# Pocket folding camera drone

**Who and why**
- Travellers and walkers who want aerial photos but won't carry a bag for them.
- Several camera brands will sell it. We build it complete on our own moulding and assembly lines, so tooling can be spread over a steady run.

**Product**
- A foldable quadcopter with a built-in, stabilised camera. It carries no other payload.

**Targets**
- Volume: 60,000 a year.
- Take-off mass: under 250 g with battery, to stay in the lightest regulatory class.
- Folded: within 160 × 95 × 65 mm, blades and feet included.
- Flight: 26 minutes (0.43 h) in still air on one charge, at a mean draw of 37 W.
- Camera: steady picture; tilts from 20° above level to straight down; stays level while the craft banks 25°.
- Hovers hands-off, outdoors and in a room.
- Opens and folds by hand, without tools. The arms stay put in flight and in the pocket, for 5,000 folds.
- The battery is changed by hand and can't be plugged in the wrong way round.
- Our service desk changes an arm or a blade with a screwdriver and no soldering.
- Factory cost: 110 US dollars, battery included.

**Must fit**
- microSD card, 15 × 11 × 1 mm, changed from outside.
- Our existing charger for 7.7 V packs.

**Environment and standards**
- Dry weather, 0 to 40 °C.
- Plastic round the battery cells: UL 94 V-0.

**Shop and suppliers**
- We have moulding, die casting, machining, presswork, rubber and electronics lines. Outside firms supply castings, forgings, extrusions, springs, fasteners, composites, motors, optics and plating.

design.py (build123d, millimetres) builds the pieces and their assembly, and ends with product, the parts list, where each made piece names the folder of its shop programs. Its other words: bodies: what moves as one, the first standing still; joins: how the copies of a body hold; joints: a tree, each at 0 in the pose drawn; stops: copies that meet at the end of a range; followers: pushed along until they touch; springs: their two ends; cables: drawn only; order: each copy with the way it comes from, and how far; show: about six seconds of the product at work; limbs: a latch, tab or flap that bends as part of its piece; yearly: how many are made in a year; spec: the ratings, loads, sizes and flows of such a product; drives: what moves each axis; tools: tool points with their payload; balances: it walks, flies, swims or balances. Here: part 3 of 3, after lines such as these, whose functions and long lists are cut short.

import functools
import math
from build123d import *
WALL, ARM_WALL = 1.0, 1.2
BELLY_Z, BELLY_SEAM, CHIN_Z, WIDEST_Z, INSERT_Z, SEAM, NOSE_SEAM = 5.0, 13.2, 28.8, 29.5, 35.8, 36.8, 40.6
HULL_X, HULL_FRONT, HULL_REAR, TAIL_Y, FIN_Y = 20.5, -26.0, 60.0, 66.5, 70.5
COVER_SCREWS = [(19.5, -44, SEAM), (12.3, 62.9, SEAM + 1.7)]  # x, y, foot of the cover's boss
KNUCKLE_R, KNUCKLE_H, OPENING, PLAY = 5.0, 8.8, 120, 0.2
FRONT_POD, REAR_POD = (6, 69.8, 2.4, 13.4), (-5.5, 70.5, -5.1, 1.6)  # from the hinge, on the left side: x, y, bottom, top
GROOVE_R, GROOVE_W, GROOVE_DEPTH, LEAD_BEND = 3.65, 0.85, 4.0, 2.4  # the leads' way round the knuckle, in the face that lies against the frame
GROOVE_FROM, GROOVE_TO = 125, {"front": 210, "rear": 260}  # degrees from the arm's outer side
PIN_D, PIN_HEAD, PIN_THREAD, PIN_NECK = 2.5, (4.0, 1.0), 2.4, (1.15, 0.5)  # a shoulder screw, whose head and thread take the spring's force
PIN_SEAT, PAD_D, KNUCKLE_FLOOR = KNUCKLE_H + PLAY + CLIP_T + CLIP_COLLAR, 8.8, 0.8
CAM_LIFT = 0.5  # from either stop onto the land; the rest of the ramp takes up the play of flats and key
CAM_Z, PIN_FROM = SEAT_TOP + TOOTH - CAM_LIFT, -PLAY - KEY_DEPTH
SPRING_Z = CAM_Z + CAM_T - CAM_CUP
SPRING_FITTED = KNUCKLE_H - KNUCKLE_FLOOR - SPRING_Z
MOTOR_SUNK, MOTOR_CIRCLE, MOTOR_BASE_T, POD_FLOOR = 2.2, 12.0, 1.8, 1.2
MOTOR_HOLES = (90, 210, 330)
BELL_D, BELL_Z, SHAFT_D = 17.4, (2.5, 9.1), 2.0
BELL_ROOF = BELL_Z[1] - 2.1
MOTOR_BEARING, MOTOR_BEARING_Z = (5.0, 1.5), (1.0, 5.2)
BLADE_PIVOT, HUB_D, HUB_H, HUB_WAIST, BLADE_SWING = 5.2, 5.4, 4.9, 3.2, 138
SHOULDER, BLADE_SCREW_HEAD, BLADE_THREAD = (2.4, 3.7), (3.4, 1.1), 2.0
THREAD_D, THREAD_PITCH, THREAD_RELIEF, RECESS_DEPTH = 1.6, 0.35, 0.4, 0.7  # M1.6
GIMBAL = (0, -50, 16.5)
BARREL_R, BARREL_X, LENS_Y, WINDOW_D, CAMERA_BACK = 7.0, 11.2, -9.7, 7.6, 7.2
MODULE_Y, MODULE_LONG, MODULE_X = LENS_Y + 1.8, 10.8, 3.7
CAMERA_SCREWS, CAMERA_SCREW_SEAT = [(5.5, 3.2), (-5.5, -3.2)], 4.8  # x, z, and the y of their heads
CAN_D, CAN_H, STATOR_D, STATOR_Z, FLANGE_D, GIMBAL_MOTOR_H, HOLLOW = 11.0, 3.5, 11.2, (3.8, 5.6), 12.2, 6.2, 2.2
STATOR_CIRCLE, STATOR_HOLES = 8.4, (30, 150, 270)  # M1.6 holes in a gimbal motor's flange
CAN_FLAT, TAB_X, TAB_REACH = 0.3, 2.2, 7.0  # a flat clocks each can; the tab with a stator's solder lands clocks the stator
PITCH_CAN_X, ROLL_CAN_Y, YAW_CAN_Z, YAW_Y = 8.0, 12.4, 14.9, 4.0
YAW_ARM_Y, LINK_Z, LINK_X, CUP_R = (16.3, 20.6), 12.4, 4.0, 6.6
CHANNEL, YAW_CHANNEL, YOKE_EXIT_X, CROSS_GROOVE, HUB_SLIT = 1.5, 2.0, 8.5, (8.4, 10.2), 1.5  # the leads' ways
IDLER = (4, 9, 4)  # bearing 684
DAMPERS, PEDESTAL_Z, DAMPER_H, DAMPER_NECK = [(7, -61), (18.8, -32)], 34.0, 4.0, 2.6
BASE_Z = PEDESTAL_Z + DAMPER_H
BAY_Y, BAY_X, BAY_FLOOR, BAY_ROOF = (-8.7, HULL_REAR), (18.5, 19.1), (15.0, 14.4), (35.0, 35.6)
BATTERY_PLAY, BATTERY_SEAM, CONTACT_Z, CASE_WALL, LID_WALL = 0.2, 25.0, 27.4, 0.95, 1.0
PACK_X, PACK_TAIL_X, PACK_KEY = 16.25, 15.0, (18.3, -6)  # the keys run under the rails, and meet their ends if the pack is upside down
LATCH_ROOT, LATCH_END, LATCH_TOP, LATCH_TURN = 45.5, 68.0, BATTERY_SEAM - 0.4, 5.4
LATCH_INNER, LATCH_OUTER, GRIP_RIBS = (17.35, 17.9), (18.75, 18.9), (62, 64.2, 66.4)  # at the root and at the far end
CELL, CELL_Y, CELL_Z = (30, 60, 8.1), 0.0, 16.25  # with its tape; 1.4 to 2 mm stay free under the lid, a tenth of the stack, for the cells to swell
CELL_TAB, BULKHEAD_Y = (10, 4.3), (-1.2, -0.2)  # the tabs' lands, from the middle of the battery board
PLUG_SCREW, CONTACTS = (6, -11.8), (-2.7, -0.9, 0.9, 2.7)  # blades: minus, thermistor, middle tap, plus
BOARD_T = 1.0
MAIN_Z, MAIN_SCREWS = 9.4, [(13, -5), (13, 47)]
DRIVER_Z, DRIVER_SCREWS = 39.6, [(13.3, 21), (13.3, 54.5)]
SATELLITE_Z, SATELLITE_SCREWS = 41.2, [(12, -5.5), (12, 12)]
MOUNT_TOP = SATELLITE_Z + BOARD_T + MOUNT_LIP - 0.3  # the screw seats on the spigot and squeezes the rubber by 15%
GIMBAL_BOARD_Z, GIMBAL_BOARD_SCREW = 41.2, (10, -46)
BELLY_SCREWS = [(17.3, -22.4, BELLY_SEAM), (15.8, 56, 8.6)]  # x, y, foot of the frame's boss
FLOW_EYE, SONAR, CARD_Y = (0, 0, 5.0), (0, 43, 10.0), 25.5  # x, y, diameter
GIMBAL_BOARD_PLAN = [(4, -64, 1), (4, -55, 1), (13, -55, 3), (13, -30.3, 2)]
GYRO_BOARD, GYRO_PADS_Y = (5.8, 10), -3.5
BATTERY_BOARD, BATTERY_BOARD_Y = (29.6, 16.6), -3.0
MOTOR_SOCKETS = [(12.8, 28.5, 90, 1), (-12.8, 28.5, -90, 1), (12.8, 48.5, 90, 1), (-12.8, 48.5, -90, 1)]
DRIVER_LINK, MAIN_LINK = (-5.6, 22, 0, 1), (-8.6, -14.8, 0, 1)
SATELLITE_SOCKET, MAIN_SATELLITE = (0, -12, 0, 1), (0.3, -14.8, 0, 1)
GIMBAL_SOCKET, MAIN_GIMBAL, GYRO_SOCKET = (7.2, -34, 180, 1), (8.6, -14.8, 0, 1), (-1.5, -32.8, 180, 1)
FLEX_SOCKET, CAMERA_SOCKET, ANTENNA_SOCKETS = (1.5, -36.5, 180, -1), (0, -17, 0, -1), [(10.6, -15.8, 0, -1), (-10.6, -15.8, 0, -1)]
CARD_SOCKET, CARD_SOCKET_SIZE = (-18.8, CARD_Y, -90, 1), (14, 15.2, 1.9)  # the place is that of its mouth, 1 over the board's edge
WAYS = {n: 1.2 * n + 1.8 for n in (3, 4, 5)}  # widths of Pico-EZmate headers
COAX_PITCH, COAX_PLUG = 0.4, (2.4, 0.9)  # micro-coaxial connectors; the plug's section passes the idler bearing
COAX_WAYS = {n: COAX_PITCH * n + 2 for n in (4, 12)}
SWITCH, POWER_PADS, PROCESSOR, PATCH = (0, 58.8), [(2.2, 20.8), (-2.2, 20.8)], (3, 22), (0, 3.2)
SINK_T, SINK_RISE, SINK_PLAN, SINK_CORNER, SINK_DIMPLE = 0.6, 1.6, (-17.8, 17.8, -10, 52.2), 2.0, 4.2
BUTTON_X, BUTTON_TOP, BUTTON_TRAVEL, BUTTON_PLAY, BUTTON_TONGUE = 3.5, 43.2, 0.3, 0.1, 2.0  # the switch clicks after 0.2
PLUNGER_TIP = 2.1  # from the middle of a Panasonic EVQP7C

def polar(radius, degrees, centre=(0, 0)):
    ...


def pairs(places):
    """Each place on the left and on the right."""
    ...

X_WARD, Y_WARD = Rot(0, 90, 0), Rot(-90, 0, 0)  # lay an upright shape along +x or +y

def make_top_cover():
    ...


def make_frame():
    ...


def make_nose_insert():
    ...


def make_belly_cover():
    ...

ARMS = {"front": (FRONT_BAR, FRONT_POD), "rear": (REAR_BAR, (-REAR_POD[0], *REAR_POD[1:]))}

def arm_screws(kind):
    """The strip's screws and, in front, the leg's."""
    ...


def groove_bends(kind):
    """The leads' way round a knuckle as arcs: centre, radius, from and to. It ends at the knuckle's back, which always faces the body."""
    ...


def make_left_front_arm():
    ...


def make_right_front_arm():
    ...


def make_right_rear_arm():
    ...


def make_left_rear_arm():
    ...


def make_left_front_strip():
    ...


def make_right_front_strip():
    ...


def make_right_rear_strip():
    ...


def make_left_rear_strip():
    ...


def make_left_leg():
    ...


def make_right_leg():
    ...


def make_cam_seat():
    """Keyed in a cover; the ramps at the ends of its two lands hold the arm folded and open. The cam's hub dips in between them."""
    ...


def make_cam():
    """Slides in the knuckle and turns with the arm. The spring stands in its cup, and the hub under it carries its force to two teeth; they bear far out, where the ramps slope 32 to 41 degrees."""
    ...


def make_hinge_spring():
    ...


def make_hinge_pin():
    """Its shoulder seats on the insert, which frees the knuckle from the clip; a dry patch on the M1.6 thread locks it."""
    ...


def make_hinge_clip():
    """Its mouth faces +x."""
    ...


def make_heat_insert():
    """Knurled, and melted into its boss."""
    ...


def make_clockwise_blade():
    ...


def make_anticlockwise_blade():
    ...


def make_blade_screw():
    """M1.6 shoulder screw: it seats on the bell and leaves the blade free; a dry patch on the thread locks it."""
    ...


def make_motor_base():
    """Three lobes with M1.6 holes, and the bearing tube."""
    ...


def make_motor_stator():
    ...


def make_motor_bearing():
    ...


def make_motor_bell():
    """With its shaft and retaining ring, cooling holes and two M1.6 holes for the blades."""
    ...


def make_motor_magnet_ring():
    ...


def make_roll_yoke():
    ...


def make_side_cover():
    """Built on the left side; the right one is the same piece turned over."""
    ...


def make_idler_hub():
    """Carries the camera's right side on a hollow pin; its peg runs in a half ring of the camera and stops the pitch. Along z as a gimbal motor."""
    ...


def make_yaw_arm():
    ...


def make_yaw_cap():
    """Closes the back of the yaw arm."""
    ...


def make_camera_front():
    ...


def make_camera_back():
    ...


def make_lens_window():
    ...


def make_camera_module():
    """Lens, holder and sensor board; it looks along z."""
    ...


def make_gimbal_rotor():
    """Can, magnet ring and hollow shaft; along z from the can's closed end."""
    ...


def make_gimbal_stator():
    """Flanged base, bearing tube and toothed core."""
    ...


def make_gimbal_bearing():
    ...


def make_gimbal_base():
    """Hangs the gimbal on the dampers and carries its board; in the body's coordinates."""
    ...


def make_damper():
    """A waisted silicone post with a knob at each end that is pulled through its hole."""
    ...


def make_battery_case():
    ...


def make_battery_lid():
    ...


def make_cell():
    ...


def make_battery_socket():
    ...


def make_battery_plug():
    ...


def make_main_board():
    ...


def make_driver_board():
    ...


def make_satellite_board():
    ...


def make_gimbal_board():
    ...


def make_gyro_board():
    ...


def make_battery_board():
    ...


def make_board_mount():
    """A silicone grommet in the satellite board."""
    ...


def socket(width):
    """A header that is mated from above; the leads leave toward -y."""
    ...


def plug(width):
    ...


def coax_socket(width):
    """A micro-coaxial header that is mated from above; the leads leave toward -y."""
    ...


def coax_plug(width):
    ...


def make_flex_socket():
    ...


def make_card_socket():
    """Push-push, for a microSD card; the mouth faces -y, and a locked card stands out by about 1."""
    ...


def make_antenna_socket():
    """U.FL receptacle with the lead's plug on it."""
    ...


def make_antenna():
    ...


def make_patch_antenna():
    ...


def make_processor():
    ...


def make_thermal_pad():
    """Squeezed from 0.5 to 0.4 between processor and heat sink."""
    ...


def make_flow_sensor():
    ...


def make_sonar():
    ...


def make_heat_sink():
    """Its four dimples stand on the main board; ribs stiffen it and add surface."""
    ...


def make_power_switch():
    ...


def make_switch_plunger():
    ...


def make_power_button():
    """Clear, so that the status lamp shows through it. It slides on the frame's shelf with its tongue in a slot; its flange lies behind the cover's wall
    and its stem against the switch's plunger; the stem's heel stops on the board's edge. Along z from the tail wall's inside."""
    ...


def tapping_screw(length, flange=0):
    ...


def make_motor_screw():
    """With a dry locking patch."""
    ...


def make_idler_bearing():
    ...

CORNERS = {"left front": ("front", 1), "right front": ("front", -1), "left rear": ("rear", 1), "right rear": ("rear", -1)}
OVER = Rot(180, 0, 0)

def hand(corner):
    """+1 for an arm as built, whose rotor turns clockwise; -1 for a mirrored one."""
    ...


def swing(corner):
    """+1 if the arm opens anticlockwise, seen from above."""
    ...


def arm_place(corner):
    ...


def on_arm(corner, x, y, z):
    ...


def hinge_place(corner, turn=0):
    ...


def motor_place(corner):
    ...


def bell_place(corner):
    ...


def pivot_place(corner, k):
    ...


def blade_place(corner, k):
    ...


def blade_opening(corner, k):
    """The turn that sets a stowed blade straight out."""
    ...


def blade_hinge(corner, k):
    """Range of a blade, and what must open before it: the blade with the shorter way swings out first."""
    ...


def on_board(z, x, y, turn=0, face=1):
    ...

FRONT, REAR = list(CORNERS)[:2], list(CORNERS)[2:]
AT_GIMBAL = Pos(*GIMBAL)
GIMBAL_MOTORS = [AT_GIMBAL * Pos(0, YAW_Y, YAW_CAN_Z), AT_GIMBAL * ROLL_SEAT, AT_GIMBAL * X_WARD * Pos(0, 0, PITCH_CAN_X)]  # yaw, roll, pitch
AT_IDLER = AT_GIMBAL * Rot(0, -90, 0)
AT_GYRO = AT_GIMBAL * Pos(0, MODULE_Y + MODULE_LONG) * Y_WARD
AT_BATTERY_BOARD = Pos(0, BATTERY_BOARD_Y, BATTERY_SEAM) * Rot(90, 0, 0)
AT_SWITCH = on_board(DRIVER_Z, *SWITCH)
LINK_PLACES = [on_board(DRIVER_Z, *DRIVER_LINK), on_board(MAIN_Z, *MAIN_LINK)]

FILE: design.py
SIGNAL_PLACES = [on_board(SATELLITE_Z, *SATELLITE_SOCKET), on_board(MAIN_Z, *MAIN_SATELLITE), on_board(GIMBAL_BOARD_Z, *GIMBAL_SOCKET), on_board(MAIN_Z, *MAIN_GIMBAL)]
ANTENNA_AT, ANTENNA_LEAN = (FRONT_POD[0] + 1.55, FRONT_POD[1] + 4.22, FRONT_POD[2] - 22), 0.7  # against the inner wall of the leg

if __name__ == "__main__":
    short_screw, screw, camera_screw, flange_screw, motor_screw = *map(tapping_screw, (4, 5, 8)), tapping_screw(4, 4), make_motor_screw()
    pin, clip, heat_insert, seat, cam, spring = make_hinge_pin(), make_hinge_clip(), make_heat_insert(), make_cam_seat(), make_cam(), make_hinge_spring()
    base, stator, bearing, bell, magnets = make_motor_base(), make_motor_stator(), make_motor_bearing(), make_motor_bell(), make_motor_magnet_ring()
    clockwise, anticlockwise, blade_screw = make_clockwise_blade(), make_anticlockwise_blade(), make_blade_screw()
    small_stator, small_rotor, small_bearing, side_cover, damper = make_gimbal_stator(), make_gimbal_rotor(), make_gimbal_bearing(), make_side_cover(), make_damper()
    cell, mount, antenna, antenna_socket = make_cell(), make_board_mount(), make_antenna(), make_antenna_socket()
    sockets, plugs = ({n: shape(width) for n, width in WAYS.items()} for shape in (socket, plug))
    assembly = Compound(children=[
        Pos() * make_frame(),  # Frame-1
        Pos() * make_top_cover(),  # Top cover-1
        Pos() * make_belly_cover(),  # Belly cover-1
        Pos() * make_nose_insert(),  # Nose insert-1
        arm_place("left front") * make_left_front_arm(),  # Left front arm-1
        arm_place("right front") * make_right_front_arm(),  # Right front arm-1
        arm_place("left rear") * make_left_rear_arm(),  # Left rear arm-1
        arm_place("right rear") * make_right_rear_arm(),  # Right rear arm-1
        arm_place("left front") * make_left_front_strip(),  # Left front strip-1
        arm_place("right front") * make_right_front_strip(),  # Right front strip-1
        arm_place("left rear") * make_left_rear_strip(),  # Left rear strip-1
        arm_place("right rear") * make_right_rear_strip(),  # Right rear strip-1
        arm_place("left front") * make_left_leg(),  # Left leg-1
        arm_place("right front") * make_right_leg(),  # Right leg-1
        *[on_arm(c, *ANTENNA_AT) * Rot(ANTENNA_LEAN, 0, 0) * antenna for c in FRONT],  # Antenna
        *[hinge_place(c) * Pos(0, 0, PIN_SEAT) * OVER * pin for c in CORNERS],  # Hinge pin
        *[hinge_place(c) * Pos(0, 0, KNUCKLE_H + PLAY) * clip for c in CORNERS],  # Hinge clip
        *[hinge_place(c) * Pos(0, 0, PIN_SEAT) * OVER * heat_insert for c in CORNERS],  # Heat insert
        *[hinge_place(c, swing(c) * OPENING / 2) * seat for c in CORNERS],  # Cam seat
        *[hinge_place(c) * Pos(0, 0, CAM_Z) * cam for c in CORNERS],  # Cam
        *[hinge_place(c) * Pos(0, 0, SPRING_Z) * spring for c in CORNERS],  # Hinge spring
        *[motor_place(c) * base for c in CORNERS],  # Motor base
        *[motor_place(c) * stator for c in CORNERS],  # Motor stator
        *[motor_place(c) * Pos(0, 0, z) * bearing for c in CORNERS for z in MOTOR_BEARING_Z],  # Motor bearing
        *[bell_place(c) * bell for c in CORNERS],  # Motor bell
        *[bell_place(c) * magnets for c in CORNERS],  # Motor magnet ring
        *[motor_place(c) * Pos(*polar(MOTOR_CIRCLE / 2, a), -POD_FLOOR) * OVER * motor_screw for c in CORNERS for a in MOTOR_HOLES],  # Motor screw
        *[blade_place(c, k) * clockwise for c in CORNERS if hand(c) > 0 for k in (0, 1)],  # Clockwise blade
        *[blade_place(c, k) * anticlockwise for c in CORNERS if hand(c) < 0 for k in (0, 1)],  # Anticlockwise blade
        *[pivot_place(c, k) * blade_screw for c in CORNERS for k in (0, 1)],  # Blade screw
        Pos() * make_gimbal_base(),  # Gimbal base-1
        *[Pos(x, y, PEDESTAL_Z) * damper for x, y in pairs(DAMPERS)],  # Damper
        *[place * small_stator for place in GIMBAL_MOTORS],  # Gimbal stator
        *[place * small_rotor for place in GIMBAL_MOTORS],  # Gimbal rotor
        *[place * Pos(0, 0, z) * small_bearing for place in GIMBAL_MOTORS for z in (0.8, 4.1)],  # Gimbal bearing
        *[Pos(*polar(STATOR_CIRCLE / 2, a, (0, GIMBAL[1] + YAW_Y)), BASE_Z + WALL) * motor_screw for a in STATOR_HOLES],  # Motor screw
        AT_GIMBAL * make_yaw_arm(),  # Yaw arm-1
        AT_GIMBAL * make_yaw_cap(),  # Yaw cap-1
        AT_GIMBAL * make_roll_yoke(),  # Roll yoke-1
        *[AT_GIMBAL * Rot(0, turn, 0) * side_cover for turn in (0, 180)],  # Side cover
        AT_IDLER * Pos(0, 0, PITCH_CAN_X) * make_idler_hub(),  # Idler hub-1
        AT_IDLER * Pos(0, 0, BARREL_X - IDLER[2]) * make_idler_bearing(),  # Idler bearing-1
        AT_GIMBAL * make_camera_front(),  # Camera front-1
        AT_GIMBAL * make_camera_back(),  # Camera back-1
        AT_GIMBAL * Pos(0, LENS_Y + 0.3) * Y_WARD * make_lens_window(),  # Lens window-1
        AT_GIMBAL * Pos(0, MODULE_Y) * Rot(90, 0, 0) * make_camera_module(),  # Camera module-1
        AT_GYRO * make_gyro_board(),  # Gyro board-1
        Pos(0, 0, MAIN_Z) * make_main_board(),  # Main board-1
        Pos(0, 0, DRIVER_Z) * make_driver_board(),  # Driver board-1
        Pos(0, 0, SATELLITE_Z) * make_satellite_board(),  # Satellite board-1
        Pos(0, 0, GIMBAL_BOARD_Z) * make_gimbal_board(),  # Gimbal board-1
        *[Pos(x, y, SATELLITE_Z) * mount for x, y in pairs(SATELLITE_SCREWS)],  # Board mount
        on_board(SATELLITE_Z, *PATCH) * make_patch_antenna(),  # Patch antenna-1
        on_board(MAIN_Z, *PROCESSOR, 0, -1) * make_processor(),  # Video processor-1
        Pos(*PROCESSOR, MAIN_Z - SINK_RISE) * make_thermal_pad(),  # Thermal pad-1
        Pos(0, 0, MAIN_Z - SINK_RISE - SINK_T) * make_heat_sink(),  # Heat sink-1
        on_board(MAIN_Z, *FLOW_EYE[:2], 0, -1) * make_flow_sensor(),  # Flow sensor-1
        on_board(MAIN_Z, *SONAR[:2], 0, -1) * make_sonar(),  # Sonar-1
        *[on_board(DRIVER_Z, *s) * sockets[3] for s in MOTOR_SOCKETS],  # Motor socket
        *[on_board(DRIVER_Z, *s) * plugs[3] for s in MOTOR_SOCKETS],  # Motor plug
        *[place * sockets[5] for place in LINK_PLACES],  # Link socket
        *[place * plugs[5] for place in LINK_PLACES],  # Link plug
        *[place * sockets[4] for place in SIGNAL_PLACES],  # Signal socket
        *[place * plugs[4] for place in SIGNAL_PLACES],  # Signal plug
        on_board(GIMBAL_BOARD_Z, *FLEX_SOCKET) * make_flex_socket(),  # Flex socket-1
        on_board(MAIN_Z, *CAMERA_SOCKET) * coax_socket(COAX_WAYS[12]),  # Camera socket-1
        on_board(MAIN_Z, *CAMERA_SOCKET) * coax_plug(COAX_WAYS[12]),  # Camera plug-1
        on_board(GIMBAL_BOARD_Z, *GYRO_SOCKET) * coax_socket(COAX_WAYS[4]),  # Gyro socket-1
        on_board(GIMBAL_BOARD_Z, *GYRO_SOCKET) * coax_plug(COAX_WAYS[4]),  # Gyro plug-1
        *[on_board(MAIN_Z, *s) * antenna_socket for s in ANTENNA_SOCKETS],  # Antenna socket
        on_board(MAIN_Z, *CARD_SOCKET) * make_card_socket(),  # Card socket-1
        AT_SWITCH * make_power_switch(),  # Power switch-1
        AT_SWITCH * make_switch_plunger(),  # Switch plunger-1
        Pos(0, TAIL_Y - WALL) * Y_WARD * make_power_button(),  # Power button-1
        Pos() * make_battery_plug(),  # Battery plug-1
        Pos() * make_battery_case(),  # Battery case-1
        Pos() * make_battery_lid(),  # Battery lid-1
        *[Pos(0, CELL_Y, z) * cell for z in (CELL_Z, CELL_Z + CELL[2])],  # Cell
        AT_BATTERY_BOARD * make_battery_board(),  # Battery board-1
        AT_BATTERY_BOARD * Pos(0, CONTACT_Z - BATTERY_SEAM, BOARD_T) * make_battery_socket(),  # Battery socket-1
        *[on_arm(c, x, y, z - 1) * OVER * short_screw for c in CORNERS for x, y, z in arm_screws(CORNERS[c][0])],  # Short screw
        *[AT_GIMBAL * Pos(x, CAMERA_SCREW_SEAT, z) * Y_WARD * camera_screw for x, z in CAMERA_SCREWS],  # Camera screw
        *[on_board(GIMBAL_BOARD_Z, *p) * short_screw for p in pairs([GIMBAL_BOARD_SCREW])],  # Short screw
        *[on_board(DRIVER_Z, *p) * short_screw for p in pairs(DRIVER_SCREWS)],  # Short screw
        *[Pos(x, y, SEAM + 1.2) * screw for x, y in pairs([PLUG_SCREW])],  # Screw
        *[Pos(x, y, MAIN_Z - SINK_T) * OVER * screw for x, y in pairs(MAIN_SCREWS)],  # Screw
        *[Pos(x, y, z - 1.2) * OVER * screw for x, y, z in pairs(BELLY_SCREWS + COVER_SCREWS)],  # Screw
        *[Pos(x, y, MOUNT_TOP) * flange_screw for x, y in pairs(SATELLITE_SCREWS)],  # Flange screw
    ])


# ---------------------------------------------------------------- Product

def copies(name, first, count=1):
    return [f"{name}-{k}" for k in range(first, first + count)]


def point(place, *at):
    return [round(v, 3) for v in (place * Pos(*at or (0, 0, 0))).position]


def heading(place, *way):
    return [round(v, 4) for v in ((place * Pos(*way or (0, 0, 1))).position - place.position).normalized()]


def put(names, way=None, travel=12):
    return {"put": [names] if isinstance(names, str) else names, **({"from": list(way), "travel": travel} if way else {})}


def group(name, *steps):
    return {"group": name, "steps": list(steps)}


UP, DOWN, FORWARD, BACK, LEFT, RIGHT = (0, 0, 1), (0, 0, -1), (0, -1, 0), (0, 1, 0), (1, 0, 0), (-1, 0, 0)
SHELL, BLACK = "#2c2d33 plastic", "#18191c plastic"
MOTOR = "brushless outrunner motor 1503, 2800 rpm/V, 7.7 V 27 W, three M1.6 holes on 12"
GIMBAL_MOTOR = "brushless gimbal motor 11 x 6.2, hollow shaft, two Hall sensors, 7.7 V 1 W"
POWER_SWITCH = "side-operated tactile switch 3.5 x 2.9, 12 V 50 mA"

made = {"PC-ABS": [("Top cover", SHELL), ("Frame", SHELL), ("Belly cover", SHELL), *((f"{c.capitalize()} {part}", SHELL) for c in CORNERS for part in ("arm", "strip")),
                   ("Left leg", BLACK), ("Right leg", BLACK), ("Gimbal base", BLACK), ("Side cover", BLACK), ("Yaw cap", BLACK), ("Camera front", BLACK), ("Camera back", BLACK)],
        "PC-ABS V0": [("Battery case", SHELL), ("Battery lid", SHELL)],
        "PC": [("Nose insert", "#202128 plastic"), ("Power button", "clear")],
        "PA6-GF30": [("Clockwise blade", "#26272a plastic"), ("Anticlockwise blade", "#26272a plastic"), ("Yaw arm", BLACK), ("Roll yoke", BLACK), ("Idler hub", BLACK)],
        "acetal (POM)": [("Cam", "white plastic")], "PA6": [("Cam seat", BLACK)],
        "silicone": [("Damper", "grey rubber"), ("Board mount", "grey rubber")],
        "bolt steel 23MnB4": [("Hinge pin", "blackened steel")], "cold-heading steel C10C": [("Blade screw", "blackened steel")],
        "spring steel": [("Hinge spring", "steel")], "aluminium 3003-H14": [("Heat sink", "aluminium")],
        "FR4": [(f"{name} board", "black") for name in ("Main", "Driver", "Satellite", "Gimbal", "Gyro", "Battery")]}
pieces = {name: {"folder": name.lower().replace(" ", "_"), "material": material, "finish": finish} for material, names in made.items() for name, finish in names}
for name, start, end in (("Blade screw", THREAD_PITCH, BLADE_THREAD), ("Hinge pin", PIN_NECK[1], PIN_THREAD)):
    pieces[name]["threads"] = [{"male": True, "d": THREAD_D, "pitch": THREAD_PITCH, "from": [0, 0, -start], "to": [0, 0, -end]}]


def bought(name, material, finish, grams, **more):
    return {"bought": name, "material": material, "finish": finish, "grams": grams, **more}


def tapped(places, z0, z1):
    return [{"male": False, "d": THREAD_D, "pitch": THREAD_PITCH, "from": [x, y, z0], "to": [x, y, z1]} for x, y in places]


pieces |= {
    "Motor base": bought(MOTOR, "aluminium", "aluminium", 0.5, threads=tapped([polar(MOTOR_CIRCLE / 2, a) for a in MOTOR_HOLES], 0, MOTOR_BASE_T)),
    "Motor stator": bought(MOTOR, "copper", "copper", 3.6),
    "Motor bearing": bought(MOTOR, "steel", "steel", 0.15),
    "Motor bell": bought(MOTOR, "steel", "aluminium", 2.6, threads=tapped(pairs([(BLADE_PIVOT, 0)]), BELL_Z[1] - THREAD_RELIEF, BELL_ROOF)),
    "Motor magnet ring": bought(MOTOR, "steel", "nickel", 0.9),
    "Gimbal stator": bought(GIMBAL_MOTOR, "copper", "copper", 1.5, threads=tapped([polar(STATOR_CIRCLE / 2, a) for a in STATOR_HOLES], GIMBAL_MOTOR_H, STATOR_Z[0])),
    "Gimbal rotor": bought(GIMBAL_MOTOR, "steel", "blackened steel", 1.0),
    "Gimbal bearing": bought(GIMBAL_MOTOR, "steel", "steel", 0.12),
    "Idler bearing": {"bought": "BEARING 684"},
    "Camera module": bought("8 megapixel camera module with lens, 3.3 V 0.3 W", "glass", "black plastic", 1.4),
    "Lens window": bought("coated glass window 7.6 x 0.6", "glass", "clear", 0.07),
    "Antenna": bought("2.4 GHz printed strip antenna 20 x 5 with coaxial lead", "FR4", "black plastic", 0.5),
    "Patch antenna": bought("ceramic GPS and GLONASS patch antenna 18 x 18 x 4", "ceramic", "#d9c7b0 plastic", 5.5),
    "Video processor": bought("video processor with memory, BGA 11 x 11, 1.2 W", "plastic", "black plastic", 0.4),
    "Thermal pad": bought("self-adhesive thermal pad 10 x 10 x 0.5", "silicone", "grey rubber", 0.12),
    "Flow sensor": bought("optical flow sensor with lens, 3.3 V", "plastic", "black plastic", 0.3),
    "Sonar": bought("40 kHz ultrasonic transducer 10 x 4", "aluminium", "black plastic", 0.7),
    **{f"{name} {part}": bought(f"Pico-EZmate connector, {kind}, {ways} ways, 50 V 2.5 A", "plastic", finish, 0.05)
       for name, ways in (("Motor", 3), ("Signal", 4), ("Link", 5)) for part, kind, finish in (("socket", "header", "white plastic"), ("plug", "keyed plug", "black plastic"))},
    **{f"{name} {part}": bought(f"micro-coaxial connector, {kind}, {ways} ways", "plastic", finish, 0.03)
       for name, ways in (("Camera", 12), ("Gyro", 4)) for part, kind, finish in (("socket", "header", "white plastic"), ("plug", "keyed plug", "steel"))},
    "Flex socket": bought("flat cable connector, 18 ways, 0.5 pitch, 0.5 A", "plastic", "white plastic", 0.08),
    "Card socket": bought("microSD card socket, push-push, 14 x 15.2 x 1.9, 0.5 A", "plastic", "steel", 0.5),
    "Antenna socket": bought("U.FL coaxial connector with plug", "brass", "gold", 0.04),
    "Power switch": bought(POWER_SWITCH, "plastic", "steel", 0.03),
    "Switch plunger": bought(POWER_SWITCH, "plastic", "black plastic", 0.01),
    "Battery plug": bought("blade connector plug, 4 ways, 20 A", "plastic", "black plastic", 0.8),
    "Battery socket": bought("blade connector socket, 4 ways, 20 A", "plastic", "black plastic", 0.4),
    "Cell": bought("lithium polymer pouch cell 3.85 V 2100 mAh 10 C", "aluminium", "aluminium", 34),
    "Heat insert": {"bought": "INSERT M1.6x2.5"},
    "Hinge clip": {"bought": "DIN6799 1.9"},
    "Flange screw": bought("thread-forming flange screw 1.4 x 4, flange 4", "steel", "blackened steel", 0.09, threads=[{"male": True, "d": 1.4, "pitch": -0.63, "from": [0, 0, 0], "to": [0, 0, -4]}]),
    "Motor screw": {"bought": "ISO7045 M1.6x3", "finish": "blackened steel"},
    **{name: {"bought": f"TAPPING 1.4x{length}", "finish": "blackened steel"} for name, length in (("Short screw", 4), ("Screw", 5), ("Camera screw", 8))}}

bodies = {"frame": ["Frame-1"]}
joins, joints, stops, followers, springs, drives, cables, arm_groups, blade_steps = [], [], [], [], [], [], [], [], {}

for n, (c, (kind, side)) in enumerate(CORNERS.items(), 1):
    arm_copy, strip_copy, leg_copy = f"{c.capitalize()} arm-1", f"{c.capitalize()} strip-1", f"{c.split()[0].capitalize()} leg-1"
    blades = copies("Clockwise blade" if hand(c) > 0 else "Anticlockwise blade", 1 if kind == "front" else 3, 2)
    fixed, moving = [f"Motor base-{n}", f"Motor stator-{n}", *copies("Motor bearing", 2 * n - 1, 2)], [f"Motor bell-{n}", f"Motor magnet ring-{n}"]
    motor_screws, strip_screw_copies, blade_screws = copies("Motor screw", 3 * n - 2, 3), copies("Short screw", 3 * n - 2, 3), copies("Blade screw", 2 * n - 1, 2)
    hinge, upright, opened = hinge_place(c), heading(motor_place(c)), {f"{c} fold": OPENING}
    first = {f"{c.split()[0]} front fold": OPENING} if kind == "rear" else {}
    bodies |= {f"{c} arm": [arm_copy, strip_copy, *fixed, *motor_screws, *strip_screw_copies, f"Hinge spring-{n}"] + [leg_copy, f"Antenna-{n}"] * (kind == "front"),
               f"{c} cam": [f"Cam-{n}"], f"{c} rotor": moving + blade_screws, **{f"{c} blade {k + 1}": [blades[k]] for k in (0, 1)}}
    joins += [[f"Heat insert-{n}", "Frame-1", "press"], [f"Hinge clip-{n}", f"Hinge pin-{n}", "snap"]]  # the insert is pressed in hot
    joins += [[f"Antenna-{n}", leg_copy, "glue"]] * (kind == "front")
    joints += [{"name": f"{c} fold", "type": "hinge", "on": "frame", "moves": f"{c} arm", "at": point(arm_place(c)), "axis": [0, 0, swing(c)], "range": [0, OPENING],
                "holds_by": [f"Cam-{n}", f"Cam seat-{n}"], "lifted": True, **({"after": first} if first else {})},
               {"name": f"{c} cam lift", "type": "slide", "on": f"{c} arm", "moves": f"{c} cam", "at": point(hinge, 0, 0, CAM_Z), "axis": heading(hinge), "range": [-0.2, CAM_LIFT + 0.1]},
               {"name": f"{c} rotor", "type": "hinge", "on": f"{c} arm", "moves": f"{c} rotor", "at": point(motor_place(c)), "axis": [-hand(c) * v for v in upright],
                "after": first | opened | {f"{c} blade {k + 1}": blade_opening(c, k) for k in (0, 1)}},
               *({"name": f"{c} blade {k + 1}", "type": "hinge", "on": f"{c} rotor", "moves": f"{c} blade {k + 1}", "at": point(pivot_place(c, k)), "axis": upright,
                  "range": blade_hinge(c, k)[0], "after": first | opened | blade_hinge(c, k)[1], "holds_by": "load"} for k in (0, 1))]  # free: the spin holds a blade out
    stops += [{"joint": f"{c} fold", "at": at, "between": [arm_copy, "Frame-1"]} for at in (0, OPENING)]
    followers.append({"joint": f"{c} cam lift", "between": [f"Cam-{n}", f"Cam seat-{n}"], "toward": -1})
    springs.append({"copy": f"Hinge spring-{n}", "from": [f"{c} cam", point(hinge, 0, 0, SPRING_Z)], "to": [f"{c} arm", point(hinge, 0, 0, SPRING_Z + SPRING_FITTED)]})
    # 3.4 mN m an ampere: 2 A lasting, 3.5 A peak. The blades lift 0.6 N at 7,900 rpm for 5.4 mN m, and 1.3 N at 11,700 rpm for the peak
    drives.append({"joint": f"{c} rotor", "by": [f"Motor stator-{n}", f"Motor bell-{n}"], "rated": 0.007, "peak": 0.012, "speed": 70000})
    under, over = (1, 0) if hand(c) > 0 else (0, 1)
    blade_steps[c] = [step for k in (under, over) for step in (put(blades[k], upright), put(blade_screws[k], upright))]
    steps = [put(arm_copy), put(fixed + moving, upright), put(motor_screws, [-v for v in upright], 14), put(strip_copy, DOWN)]
    if kind == "front":
        arm_groups.append(group(f"{c} leg", put(leg_copy), put(f"Antenna-{n}", UP, 26)))
        steps += [put(f"@{c} leg", DOWN), put(strip_screw_copies, DOWN, 36)]
    else:
        steps += [put(strip_screw_copies, DOWN), *blade_steps[c]]
    # Cam, seat and bore are greased; a press holds the pin down against the spring while its clip goes on
    steps += [put(f"{name}-{n}", heading(hinge, 0, 0, -1), 16) for name in ("Hinge spring", "Cam", "Cam seat", "Hinge pin")] + [put(f"Hinge clip-{n}", heading(hinge, -1, 0, 0), 8)]
    arm_groups.append(group(f"{c} arm", *steps))


def gimbal_motor(n):
    return [f"Gimbal stator-{n}", *copies("Gimbal bearing", 2 * n - 1, 2)]


bodies |= {"yaw arm": ["Yaw arm-1", "Yaw cap-1", "Gimbal rotor-1", *gimbal_motor(2)],
           "roll yoke": ["Roll yoke-1", *copies("Side cover", 1, 2), "Idler hub-1", "Gimbal rotor-2", *gimbal_motor(3)],
           "camera": ["Camera front-1", "Camera back-1", "Camera module-1", "Gyro board-1", "Lens window-1", "Idler bearing-1", "Gimbal rotor-3", *copies("Camera screw", 1, 2)],
           "battery": ["Battery case-1", "Battery lid-1", *copies("Cell", 1, 2), "Battery board-1", "Battery socket-1"],
           "button": ["Power button-1"], "plunger": ["Switch plunger-1"]}
joints += [{"name": "yaw", "type": "hinge", "on": "frame", "moves": "yaw arm", "at": point(GIMBAL_MOTORS[0]), "axis": UP, "range": [-30, 30]},
           {"name": "roll", "type": "hinge", "on": "yaw arm", "moves": "roll yoke", "at": point(GIMBAL_MOTORS[1]), "axis": BACK, "range": [-30, 30]},
           {"name": "pitch", "type": "hinge", "on": "roll yoke", "moves": "camera", "at": point(GIMBAL_MOTORS[2]), "axis": RIGHT, "range": [-120, 30]},
           {"name": "battery", "type": "slide", "on": "frame", "moves": "battery", "at": [0, HULL_REAR, BATTERY_SEAM], "axis": BACK, "range": [0, 70], "comes_out": True,
            "after": {"left latch": LATCH_TURN, "right latch": LATCH_TURN}},
           *({"name": name, "type": "slide", "on": "frame", "moves": name, "at": point(AT_SWITCH, 0, PLUNGER_TIP, 0.7), "axis": FORWARD, "range": [0, BUTTON_TRAVEL], **more}
             for name, more in (("button", {"holds_by": "hand"}), ("plunger", {})))]
followers.append({"joint": "plunger", "between": ["Switch plunger-1", "Power button-1"], "toward": -1})  # the switch's dome brings both back
stops += [{"joint": "battery", "at": 0, "between": ["Battery lid-1", "Frame-1"]}, {"joint": "button", "at": 0, "between": ["Power button-1", "Top cover-1"]},
          {"joint": "button", "at": BUTTON_TRAVEL, "between": ["Power button-1", "Driver board-1"]}]
# 1.3 mN m at 1 W, and 2.2 at the 3 W that 7.7 V drive through a winding; unbalance, cables and speeding up ask 0.6
drives += [{"joint": name, "by": [f"Gimbal stator-{n}", f"Gimbal rotor-{n}"], "rated": 0.0013, "peak": 0.0022, "speed": 100} for n, name in enumerate(("yaw", "roll", "pitch"), 1)]

on_boards = {"Main board-1": ["Video processor-1", "Flow sensor-1", "Sonar-1", "Camera socket-1", *copies("Antenna socket", 1, 2), "Link socket-2", "Signal socket-2", "Signal socket-4", "Card socket-1"],
             "Driver board-1": [*copies("Motor socket", 1, 4), "Link socket-1", "Power switch-1"], "Satellite board-1": ["Patch antenna-1", "Signal socket-1"],
             "Gimbal board-1": ["Flex socket-1", "Signal socket-3", "Gyro socket-1"], "Battery board-1": ["Battery socket-1"]}
joins += [[part, pcb, "solder"] for pcb, parts in on_boards.items() for part in parts]
# The plugs are held by their makers' friction locks, and come out by hand
joins += [[f"{name} plug-{k}", f"{name} socket-{k}", "press"] for name, count in (("Motor", 4), ("Link", 2), ("Signal", 4), ("Camera", 1), ("Gyro", 1)) for k in range(1, count + 1)]
# Rubber knobs and lips are pulled through their holes
joins += [[d, plate, "snap"] for d in copies("Damper", 1, 4) for plate in ("Frame-1", "Gimbal base-1")] + [[m, "Satellite board-1", "snap"] for m in copies("Board mount", 1, 4)]
joins += [[a, b, "glue"] for a, b in (
    ("Gimbal rotor-1", "Yaw arm-1"), ("Gimbal stator-2", "Yaw arm-1"), ("Yaw cap-1", "Yaw arm-1"), ("Gimbal rotor-2", "Roll yoke-1"),
    ("Gimbal stator-3", "Roll yoke-1"), ("Idler hub-1", "Roll yoke-1"), ("Side cover-1", "Roll yoke-1"), ("Side cover-2", "Roll yoke-1"), ("Gimbal rotor-3", "Camera front-1"),
    ("Idler bearing-1", "Camera front-1"), ("Camera module-1", "Camera front-1"), ("Lens window-1", "Camera front-1"), ("Gyro board-1", "Camera module-1"),
    ("Thermal pad-1", "Heat sink-1"), ("Cell-1", "Battery case-1"), ("Cell-2", "Cell-1"))]  # the cells by double-sided tape
joins += [["Battery lid-1", "Battery case-1", "weld"]]

order = [
    *arm_groups,
    group("camera", put("Camera front-1"), put("Lens window-1", FORWARD), put("Camera module-1", BACK), put("Gyro board-1", BACK),
          put("Camera back-1", BACK), put(copies("Camera screw", 1, 2), BACK), put("Idler bearing-1", RIGHT)),
    group("yoke", put("Roll yoke-1"), put("@camera", FORWARD, 20), put([*gimbal_motor(3), "Gimbal rotor-3"], LEFT), put("Idler hub-1", RIGHT), put("Side cover-1", LEFT), put("Side cover-2", RIGHT)),
    group("gimbal", put("Yaw arm-1"), put([*gimbal_motor(2), "Gimbal rotor-2"], BACK), put("@yoke", FORWARD, 30), put("Yaw cap-1", BACK),
          put([*gimbal_motor(1), "Gimbal rotor-1"], UP)),
    group("gimbal board", put("Gimbal board-1"), put("Flex socket-1", DOWN), put(["Signal socket-3", "Gyro socket-1"], UP)),
    group("gimbal base", put("Gimbal base-1"), put(copies("Damper", 1, 4), DOWN)),
    group("driver board", put("Driver board-1"), put(on_boards["Driver board-1"] + ["Switch plunger-1"], UP)),
    group("satellite board", put("Satellite board-1"), put(on_boards["Satellite board-1"], UP), put(copies("Board mount", 1, 4), UP)),
    group("main board", put("Main board-1"), put(on_boards["Main board-1"][:6], DOWN), put(on_boards["Main board-1"][6:], UP), put(["Link plug-2", "Signal plug-2", "Signal plug-4"], UP)),
    group("heat sink", put("Heat sink-1"), put("Thermal pad-1", UP)),
    group("battery board", put("Battery board-1"), put("Battery socket-1", FORWARD)),
    group("battery", put("Battery case-1"), put("Cell-1", UP), put("Cell-2", UP), put("@battery board", UP, 20), put("Battery lid-1", UP)),
    put("Frame-1"), put(copies("Heat insert", 1, 2), UP), put(copies("Heat insert", 3, 2), DOWN), put("Battery plug-1", UP, 16), put(copies("Screw", 1, 2), UP),
    # Each arm's plugs go through its window first; its pin is then screwed home, while the frame is still open above and below
    *(put(f"@{c} arm", DOWN, 25) for c in REAR), *(put(f"@{c} arm", UP, 50) for c in FRONT),
    put("Power button-1", UP), put("@driver board", UP), put(copies("Short screw", 15, 4), UP), put("@satellite board", UP), put(copies("Flange screw", 1, 4), UP),
    put("@main board", DOWN), put("@heat sink", DOWN), put(copies("Screw", 3, 4), DOWN),
    put("@gimbal base", UP), put("@gimbal", DOWN, 30), put(copies("Motor screw", 13, 3), UP), put("@gimbal board", UP), put(copies("Short screw", 13, 2), UP), put("Camera plug-1", DOWN),
    put([*copies("Motor plug", 1, 4), "Link plug-1", "Signal plug-1", "Signal plug-3", "Gyro plug-1"], UP),
    put("Nose insert-1", UP), put("Top cover-1", UP, 25), put(copies("Screw", 11, 4), DOWN, 36),
    put("Belly cover-1", DOWN, 30), put(copies("Screw", 7, 4), DOWN),
    *(step for c in FRONT for step in blade_steps[c]),
    put("@battery", BACK, 76)]

# Rails: VBAT 7.7 V, 16 A peak, from the two cells through the battery board's 20 A fuse and protection switches, the blade connector and two 20 AWG leads to the driver board.
#   VIN 7.7 V, 1.7 A peak, from VBAT through the driver board's 2 A fuse and power switch, by the link lead to the main board and on to the gimbal board.
#   +3V3 from a step-down converter on each of these three boards: 0.1 A on driver and gimbal board, 0.9 A on the main board, also for satellite board, camera and card.
# Rotor motors, 3.5 A peak each: bridges U2 to U5 of the driver board (8 A peak, with current sensing to 9 A in place of encoders, a fault line and a thermistor),
#   three PTFE cores of 28 AWG each, through arm and knuckle. A core and its contact carry 1.1 A rms in hover and 2.5 A rms at the peak, which warms the lead by 35 K.
# Gimbal motors, 0.4 A each, and their Hall sensors: bridges U2 to U4 and the controller of the gimbal board, by the three branches of the flat cable.
#   The controller holds the camera still by the gyro board on the camera's back, which four micro-coaxial leads reach.
# Camera: video processor on the main board, by twelve micro-coaxial leads. Antennas: radio on the main board, by coaxial leads.
# Link lead from driver board to main board: VIN, two grounds, two serial lines. Gimbal and satellite leads: supply, ground, two signals.
# Flow sensor, sonar, inertial sensor and barometer sit on the main board, the receiver on the satellite board, the compass at the nose end of the gimbal board.
# There are no brakes. The power button, read by the driver board, puts the bridges to sleep and cuts VIN; pulling the battery isolates all.
MOTOR_CORE, SIGNAL_CORE, PLUG_PITCH = 0.7, 0.5, 1.2


def run(body, place, *points):
    """Points of a cable on one body, in the coordinates of place: each a place, a heading and, where the cores lie in a row, the step from one to the next."""
    return [(body, Vector(point(place, *p[:3])), Vector(heading(place, *p[3:6])), Vector(point(place, *p[6:])) - place.position if p[6:] else None) for p in points]


def lay(d, colours, way, pitch=(0, 0)):
    """One core of each colour, bundled round the way; at an end that has a pitch they lie side by side."""
    n, across, frames = len(colours), Vector(0, 0, 1).cross(way[-1][2] + (0, 0.001, 0)).normalized(), []
    for (_, _, ahead, _), (_, _, after, _) in zip(way[::-1], way[-1:] + way[:0:-1]):
        across -= (ahead + after) * (across.dot(ahead) / (1 + ahead.dot(after)))
        frames.insert(0, (across, ahead.cross(across)))
    ring = sorted(polar(d / 2 / math.sin(math.pi / n) if n > 1 else 0, 100 + 360 * k / n) for k in range(n))
    for k, colour in enumerate(colours):
        offsets = [(side_by_side * (k - (n - 1) / 2), 0) if side_by_side else ring[k] for side_by_side in (pitch[0], *[0] * (len(way) - 2), pitch[1])]
        through = [(body, at + (u * a + w * b if step is None else step * (k - (n - 1) / 2)), ahead) for (body, at, ahead, step), (u, w), (a, b) in zip(way, frames, offsets)]
        cables.append({"d": d, "finish": f"{colour} rubber", "through": [[body, [round(v, 2) for v in at], [round(v, 3) for v in ahead]] for body, at, ahead in through]})


def flipped(points, side):
    return [[v * (1 if k % 3 else side) for k, v in enumerate(p)] for p in points]


def wire_z(board_z):
    return board_z + BOARD_T + 0.9


def round_knuckle(kind, z, step):
    """Along the groove at one height; the rear leads leave it upward before its end."""
    entry, bend, *leaving = groove_bends(kind)
    stations = [(entry, 0), (bend, GROOVE_FROM), (bend, 160), *([(bend, bend[3]), (leaving[0], leaving[0][3] + 15)] if leaving else [(bend, 195)])]
    return [(*polar(radius, angle, centre), z, *polar(1, angle + math.copysign(90, b - a)), 0, 0, 0, step) for (centre, radius, a, b), angle in stations]


# The leads turn with the knuckle, glued in its groove, and leave it on the side that faces the body. There they only swing from side to side behind the knuckle,
# which changes their length by 3 mm in front and 1.5 at the rear
for (c, (kind, side)), (sx, sy, _, _) in zip(CORNERS.items(), MOTOR_SOCKETS):
    x, y, _, top = ARMS[kind][1]
    lead = [(x - 1.2, y - 5.2, top - 1.2, -0.3, -0.5, -0.8), (1.6, y - 9, top - 3.4, -0.5, -0.85, -0.15 if kind == "front" else 0.2)]
    socket_end = (abs(sx) + 2.3, sy, wire_z(DRIVER_Z), -1, 0, 0)
    if kind == "front":
        lead += [(-1.3, 51, 6.2, 0, -1, -0.1), (-1.3, 30, 4.2, 0, -1, -0.05), (-1.3, 16, 3.2, 0, -1, -0.1), *round_knuckle(kind, 2.1, MOTOR_CORE)]
        inside = [(16.4, -17, 34.2, -1, 0, -0.35), (13.4, -16.8, 30, 0, 0, -1), (13.4, -14.2, 27.2, 0, 1, 0), (13.6, -11.7, 30, 0, 0, 1), (14.2, -11.7, 35.2, 0.1, 0, 1),
                  (15.2, -8.9, 38.1, 0.3, 1, 0), (16.2, -4.4, 38.1, 0.1, 1, 0), (17.3, 10, 38.1, 0, 1, 0), (17.4, 17, 39, 0, 1, 0.3), (18.2, 24.8, 41.6, 0, 1, 0.15), socket_end]
    else:
        rise = GROOVE_TO[kind] - 20
        lead += [(-1.3, 51, 2.2, 0, -1, 0.1), (-1.3, 34, 3.0, 0, -1, 0.1), (-1.2, 14, 5.3, 0, -1, 0.1), *round_knuckle(kind, 5.9, MOTOR_CORE),
                 *((*polar(GROOVE_R + out, rise), KNUCKLE_H + up, 0, 0, 1, *polar(MOTOR_CORE, rise - 90), 0) for out, up in ((0, 0), (0.3, 1.6)))]
        inside = [(19.9, 44.4, 28.2, -0.8, 0, 0.6), (18, 45.4, 33, 0, 0.2, 1), (18, 46.8, 37.6, 0, 0.4, 1), socket_end]
    lay(MOTOR_CORE, ("black", "grey", "white"), run(f"{c} arm", arm_place(c), *flipped(lead, hand(c))) + run("frame", Pos(), *flipped(inside, side)), (0, PLUG_PITCH))
    if kind == "front":
        ax, ay, az = ANTENNA_AT
        coax = [(ax, ay + 0.1, az + 20, 0, 0, 1), (ax - 2.8, ay - 1.0, 6.0, -0.8, -0.4, 0.5), (1.6, y - 6, 7.6, -0.3, -1, 0), (-1.4, 51, 7.5, 0, -1, -0.1), (-1.4, 30, 5.5, 0, -1, -0.05),
                (-1.4, 16, 4.6, 0, -1, -0.1), *round_knuckle(kind, 3.55, 0)]
        ux, uy, _, _ = ANTENNA_SOCKETS[0]
        down = [(15, -17, 36, -1, 0.1, -0.1), (5, -16, 30, 0, 0, -1), (5, -16, 26, 0, 0, -1), (12.6, -15.6, 17, 1, 0, -0.3), (16.2, uy, 11.4, 0, 0, -1), (ux + 1.35, uy, MAIN_Z - 1.4, -1, 0, 0)]
        lay(0.8, ("grey",), run(f"{c} arm", arm_place(c), *flipped(coax, hand(c))) + run("frame", Pos(), *flipped(down, side)))

for (x, y), colour in zip(POWER_PADS, ("red", "black")):
    close = [(math.copysign(0.8, x), along, SEAM + 0.85, 0, 1, 0) for along in (-3, 12)]
    lay(1.6, (colour,), run("frame", Pos(), (x, PLUG_SCREW[1] + 1.8, SEAM + 0.85, 0, 1, 0), *close, (x, y, DRIVER_Z - 0.8, 0, 1, 0)))
for level, side, colour in ((-1, 1, "black"), (-1, -1, "grey"), (1, -1, "grey"), (1, 1, "red")):
    lay(1.2, (colour,), run("battery", Pos(side * CELL_TAB[0], 0, CELL_Z + CELL[2] * (1 + level / 2)), (0, CELL_Y, 0, 0, -1, 0), (0, BATTERY_BOARD_Y, 0, 0, -1, 0)))


def to_main_board(socket_place):
    """Down the well into a socket of the main board."""
    x, y = socket_place[:2]
    return [(x, y - 5.9, 30, 0, 0, -1), (x, y - 5.9, wire_z(MAIN_Z) + 3.6, 0, 0, -1), (x, y - 2.3, wire_z(MAIN_Z), 0, 1, 0)]


link = [(DRIVER_LINK[0], DRIVER_LINK[1] - 2.3, wire_z(DRIVER_Z), 0, -1, 0), (-7.4, 11, 38.4, 0, -1, 0), (-8.6, -8, 39.4, 0, -1, 0), (-8.6, -16.5, 38.8, 0, -1, -0.2), *to_main_board(MAIN_LINK)]
satellite = [(SATELLITE_SOCKET[0], SATELLITE_SOCKET[1] - 2.3, wire_z(SATELLITE_Z), 0, -1, 0), (0.2, -20.2, 38, 0, 0, -1), *to_main_board(MAIN_SATELLITE)]
gimbal = [(GIMBAL_SOCKET[0], GIMBAL_SOCKET[1] + 2.3, wire_z(GIMBAL_BOARD_Z), 0, 1, 0), (8.4, -21, 37.5, 0, 0.1, -1), *to_main_board(MAIN_GIMBAL)]
for way, signals, first in ((link, 3, -1), (satellite, 2, -1), (gimbal, 2, 1)):  # pin 1 to pin 1; the gimbal's socket faces the other way, so its lead has half a twist
    lay(SIGNAL_CORE, ("red", "black", *["grey"] * signals), run("frame", Pos(), *way), (first * PLUG_PITCH, -PLUG_PITCH))


def through_yoke(side, z=0.0):
    """From a side housing along the arm, and out on the yoke's back."""
    x = side * 14.6
    return [(x, 2.4, z, 0, 1, 0), (x, 10.1, z, 0, 1, 0), (side * 12.8, 11.9, z, -side, 0, 0), (side * (YOKE_EXIT_X + 0.9), 13.6, z + 0.3, -0.3 * side, 1, 0.3)]


def roll_loop(side, z=0.0):
    """A free bow that gives the roll its 4 mm each way, and the groove into the yaw arm."""
    return [(side * 10.2, 18.8, 5 + z, 0, 0.2, 1), (side * LINK_X, 19.6, sum(CROSS_GROOVE) / 2 + z, -side, 0, 0)]


def up_yaw_arm(x):
    """Up the channel and forward along the link, to where the loop for the yaw begins."""
    return [(x, 19.6, 11.6, 0, 0, 1), (x, 17.8, 14.0, 0, -1, 0), (x, 15, 14.0, 0, -1, 0), (x, 12.2, 17, 0, 0, 1)]


# No lead passes a motor's shaft. The camera's two slim plugs go through the idler bearing; from there on all leads are laid into open channels, where glue holds them.
rear_edge, yaw_y = GIMBAL_BOARD_PLAN[-1][1], GIMBAL[1] + YAW_Y
to_main = [(-2.6, -34, 37, -0.2, 1, 0.1), (-3.6, -27, 37, 0, 1, 0), (-3.6, -23.6, 33.6, 0, 0, -1), (-2, -23.6, 20, 0, 0, -1), (0, -23.6, 10.6, 0, 0, -1),
           (CAMERA_SOCKET[0], CAMERA_SOCKET[1] - COAX_PLUG[0] / 2, MAIN_Z - 0.75, 0, 1, 0)]
to_gimbal = [(-0.9, -33.6, 38.2, 0, 1, 0.4), (GYRO_SOCKET[0], rear_edge + 1.9, 41, 0, 0, 1), (GYRO_SOCKET[0], GYRO_SOCKET[1] + COAX_PLUG[0] / 2, GIMBAL_BOARD_Z + BOARD_T + 0.75, 0, -1, 0)]
from_gyro = [(-1.6, MODULE_Y + MODULE_LONG + BOARD_T + 0.45, -GYRO_PADS_Y, -1, 0, 0), (-4.6, 2.6, 2.2, -0.3, -1, -0.5), (-6.6, 0, 0.5, -1, 0, 0)]
for d, colours, start, z, x, end in ((0.46, ("red", "black", "grey"), [(-MODULE_X, 0, -0.4, -1, 0, 0), (-6.6, 0, -0.4, -1, 0, 0)], -0.4, -1.2, to_main), (0.32, ("black", "grey"), from_gyro, 0.5, -0.2, to_gimbal)):
    lay(d, colours, run("camera", AT_GIMBAL, *start) + run("roll yoke", AT_GIMBAL, (-12.3, 0, z, -1, 0, 0), *through_yoke(-1, z))
        + run("yaw arm", AT_GIMBAL, *roll_loop(-1, z), *up_yaw_arm(x)) + run("frame", Pos(), *end), (0, 0.6))
for k in range(3):
    x, tab = FLEX_SOCKET[0] + 1.25 - 2.5 * k, PITCH_CAN_X + GIMBAL_MOTOR_H + 0.2
    start = [run("roll yoke", AT_GIMBAL, (tab, TAB_REACH - 0.5, 0, 0, 1, 0), *through_yoke(1)[1:]) + run("yaw arm", AT_GIMBAL, *roll_loop(1), *up_yaw_arm(1.4)),
             run("yaw arm", AT_GIMBAL, (0.6, ROLL_CAN_Y + GIMBAL_MOTOR_H + 0.2, TAB_REACH - 0.5, 0, 0.1, 1), *up_yaw_arm(0.6)),
             run("frame", Pos(), (0, yaw_y + TAB_REACH, BASE_Z - 0.7, 0, 1, 0))][k]
    end = [(x, -34.6, BASE_Z - 0.5, 0, 1, 0.1), (x, -32.6, BASE_Z + 1.1, 0, 0, 1), (x, FLEX_SOCKET[1] + 0.5, GIMBAL_BOARD_Z - 0.5, 0, -1, 0)]
    lay(0.2, ["#b8741f"] * 3, start + run("frame", Pos(), *end), (0, 0.5))

folds = lambda corners: {f"{c} fold": OPENING for c in corners}
spin = lambda turns: {f"{c} rotor": 360 * turns for c in CORNERS}
product = {
    "name": "Folding camera quadcopter", "yearly": 60000, "balances": True,
    "pieces": pieces, "bodies": bodies, "joins": joins, "joints": joints, "stops": stops, "followers": followers, "springs": springs, "drives": drives, "cables": cables, "order": order,
    "limbs": [{"name": f"{name} latch", "of": "Battery case-1", "box": [[min(xs), LATCH_ROOT, BELLY_SEAM], [max(xs), LATCH_END + 1, BATTERY_SEAM]],
               "at": [side * (LATCH_INNER[0] + LATCH_OUTER[0]) / 2, LATCH_ROOT, (BAY_FLOOR[0] + LATCH_TOP) / 2], "axis": [0, 0, side], "range": [0, LATCH_TURN]}
              for name, side in (("left", 1), ("right", -1)) for xs in [(side * (PACK_X + 0.5), side * (HULL_X + 1))]],
    "tools": [{"on": "Camera front-1", "at": point(AT_GIMBAL, 0, LENS_Y, 0), "payload_kg": 0}],
    "show": [{"move": folds(FRONT), "seconds": 1}, {"move": folds(REAR), "seconds": 1},
             {"move": {f"{c} blade {k + 1}": blade_opening(c, k) for c in CORNERS for k in (0, 1)}, "seconds": 0.6},
             {"move": spin(3) | {"pitch": -90}, "seconds": 1.2, "steady": True}, {"move": spin(6) | {"pitch": -20, "yaw": 25}, "seconds": 1.2, "steady": True},
             {"move": spin(9) | {"pitch": 10, "yaw": -20, "roll": 15}, "seconds": 1.2, "steady": True}, {"move": spin(11) | {"pitch": 0, "yaw": 0, "roll": 0}, "seconds": 0.8, "steady": True}],
    "spec": {"size": [84, 142, 57], "grams": 249.8, "volts": 7.7, "watts": 37, "run_hours": 0.39}}
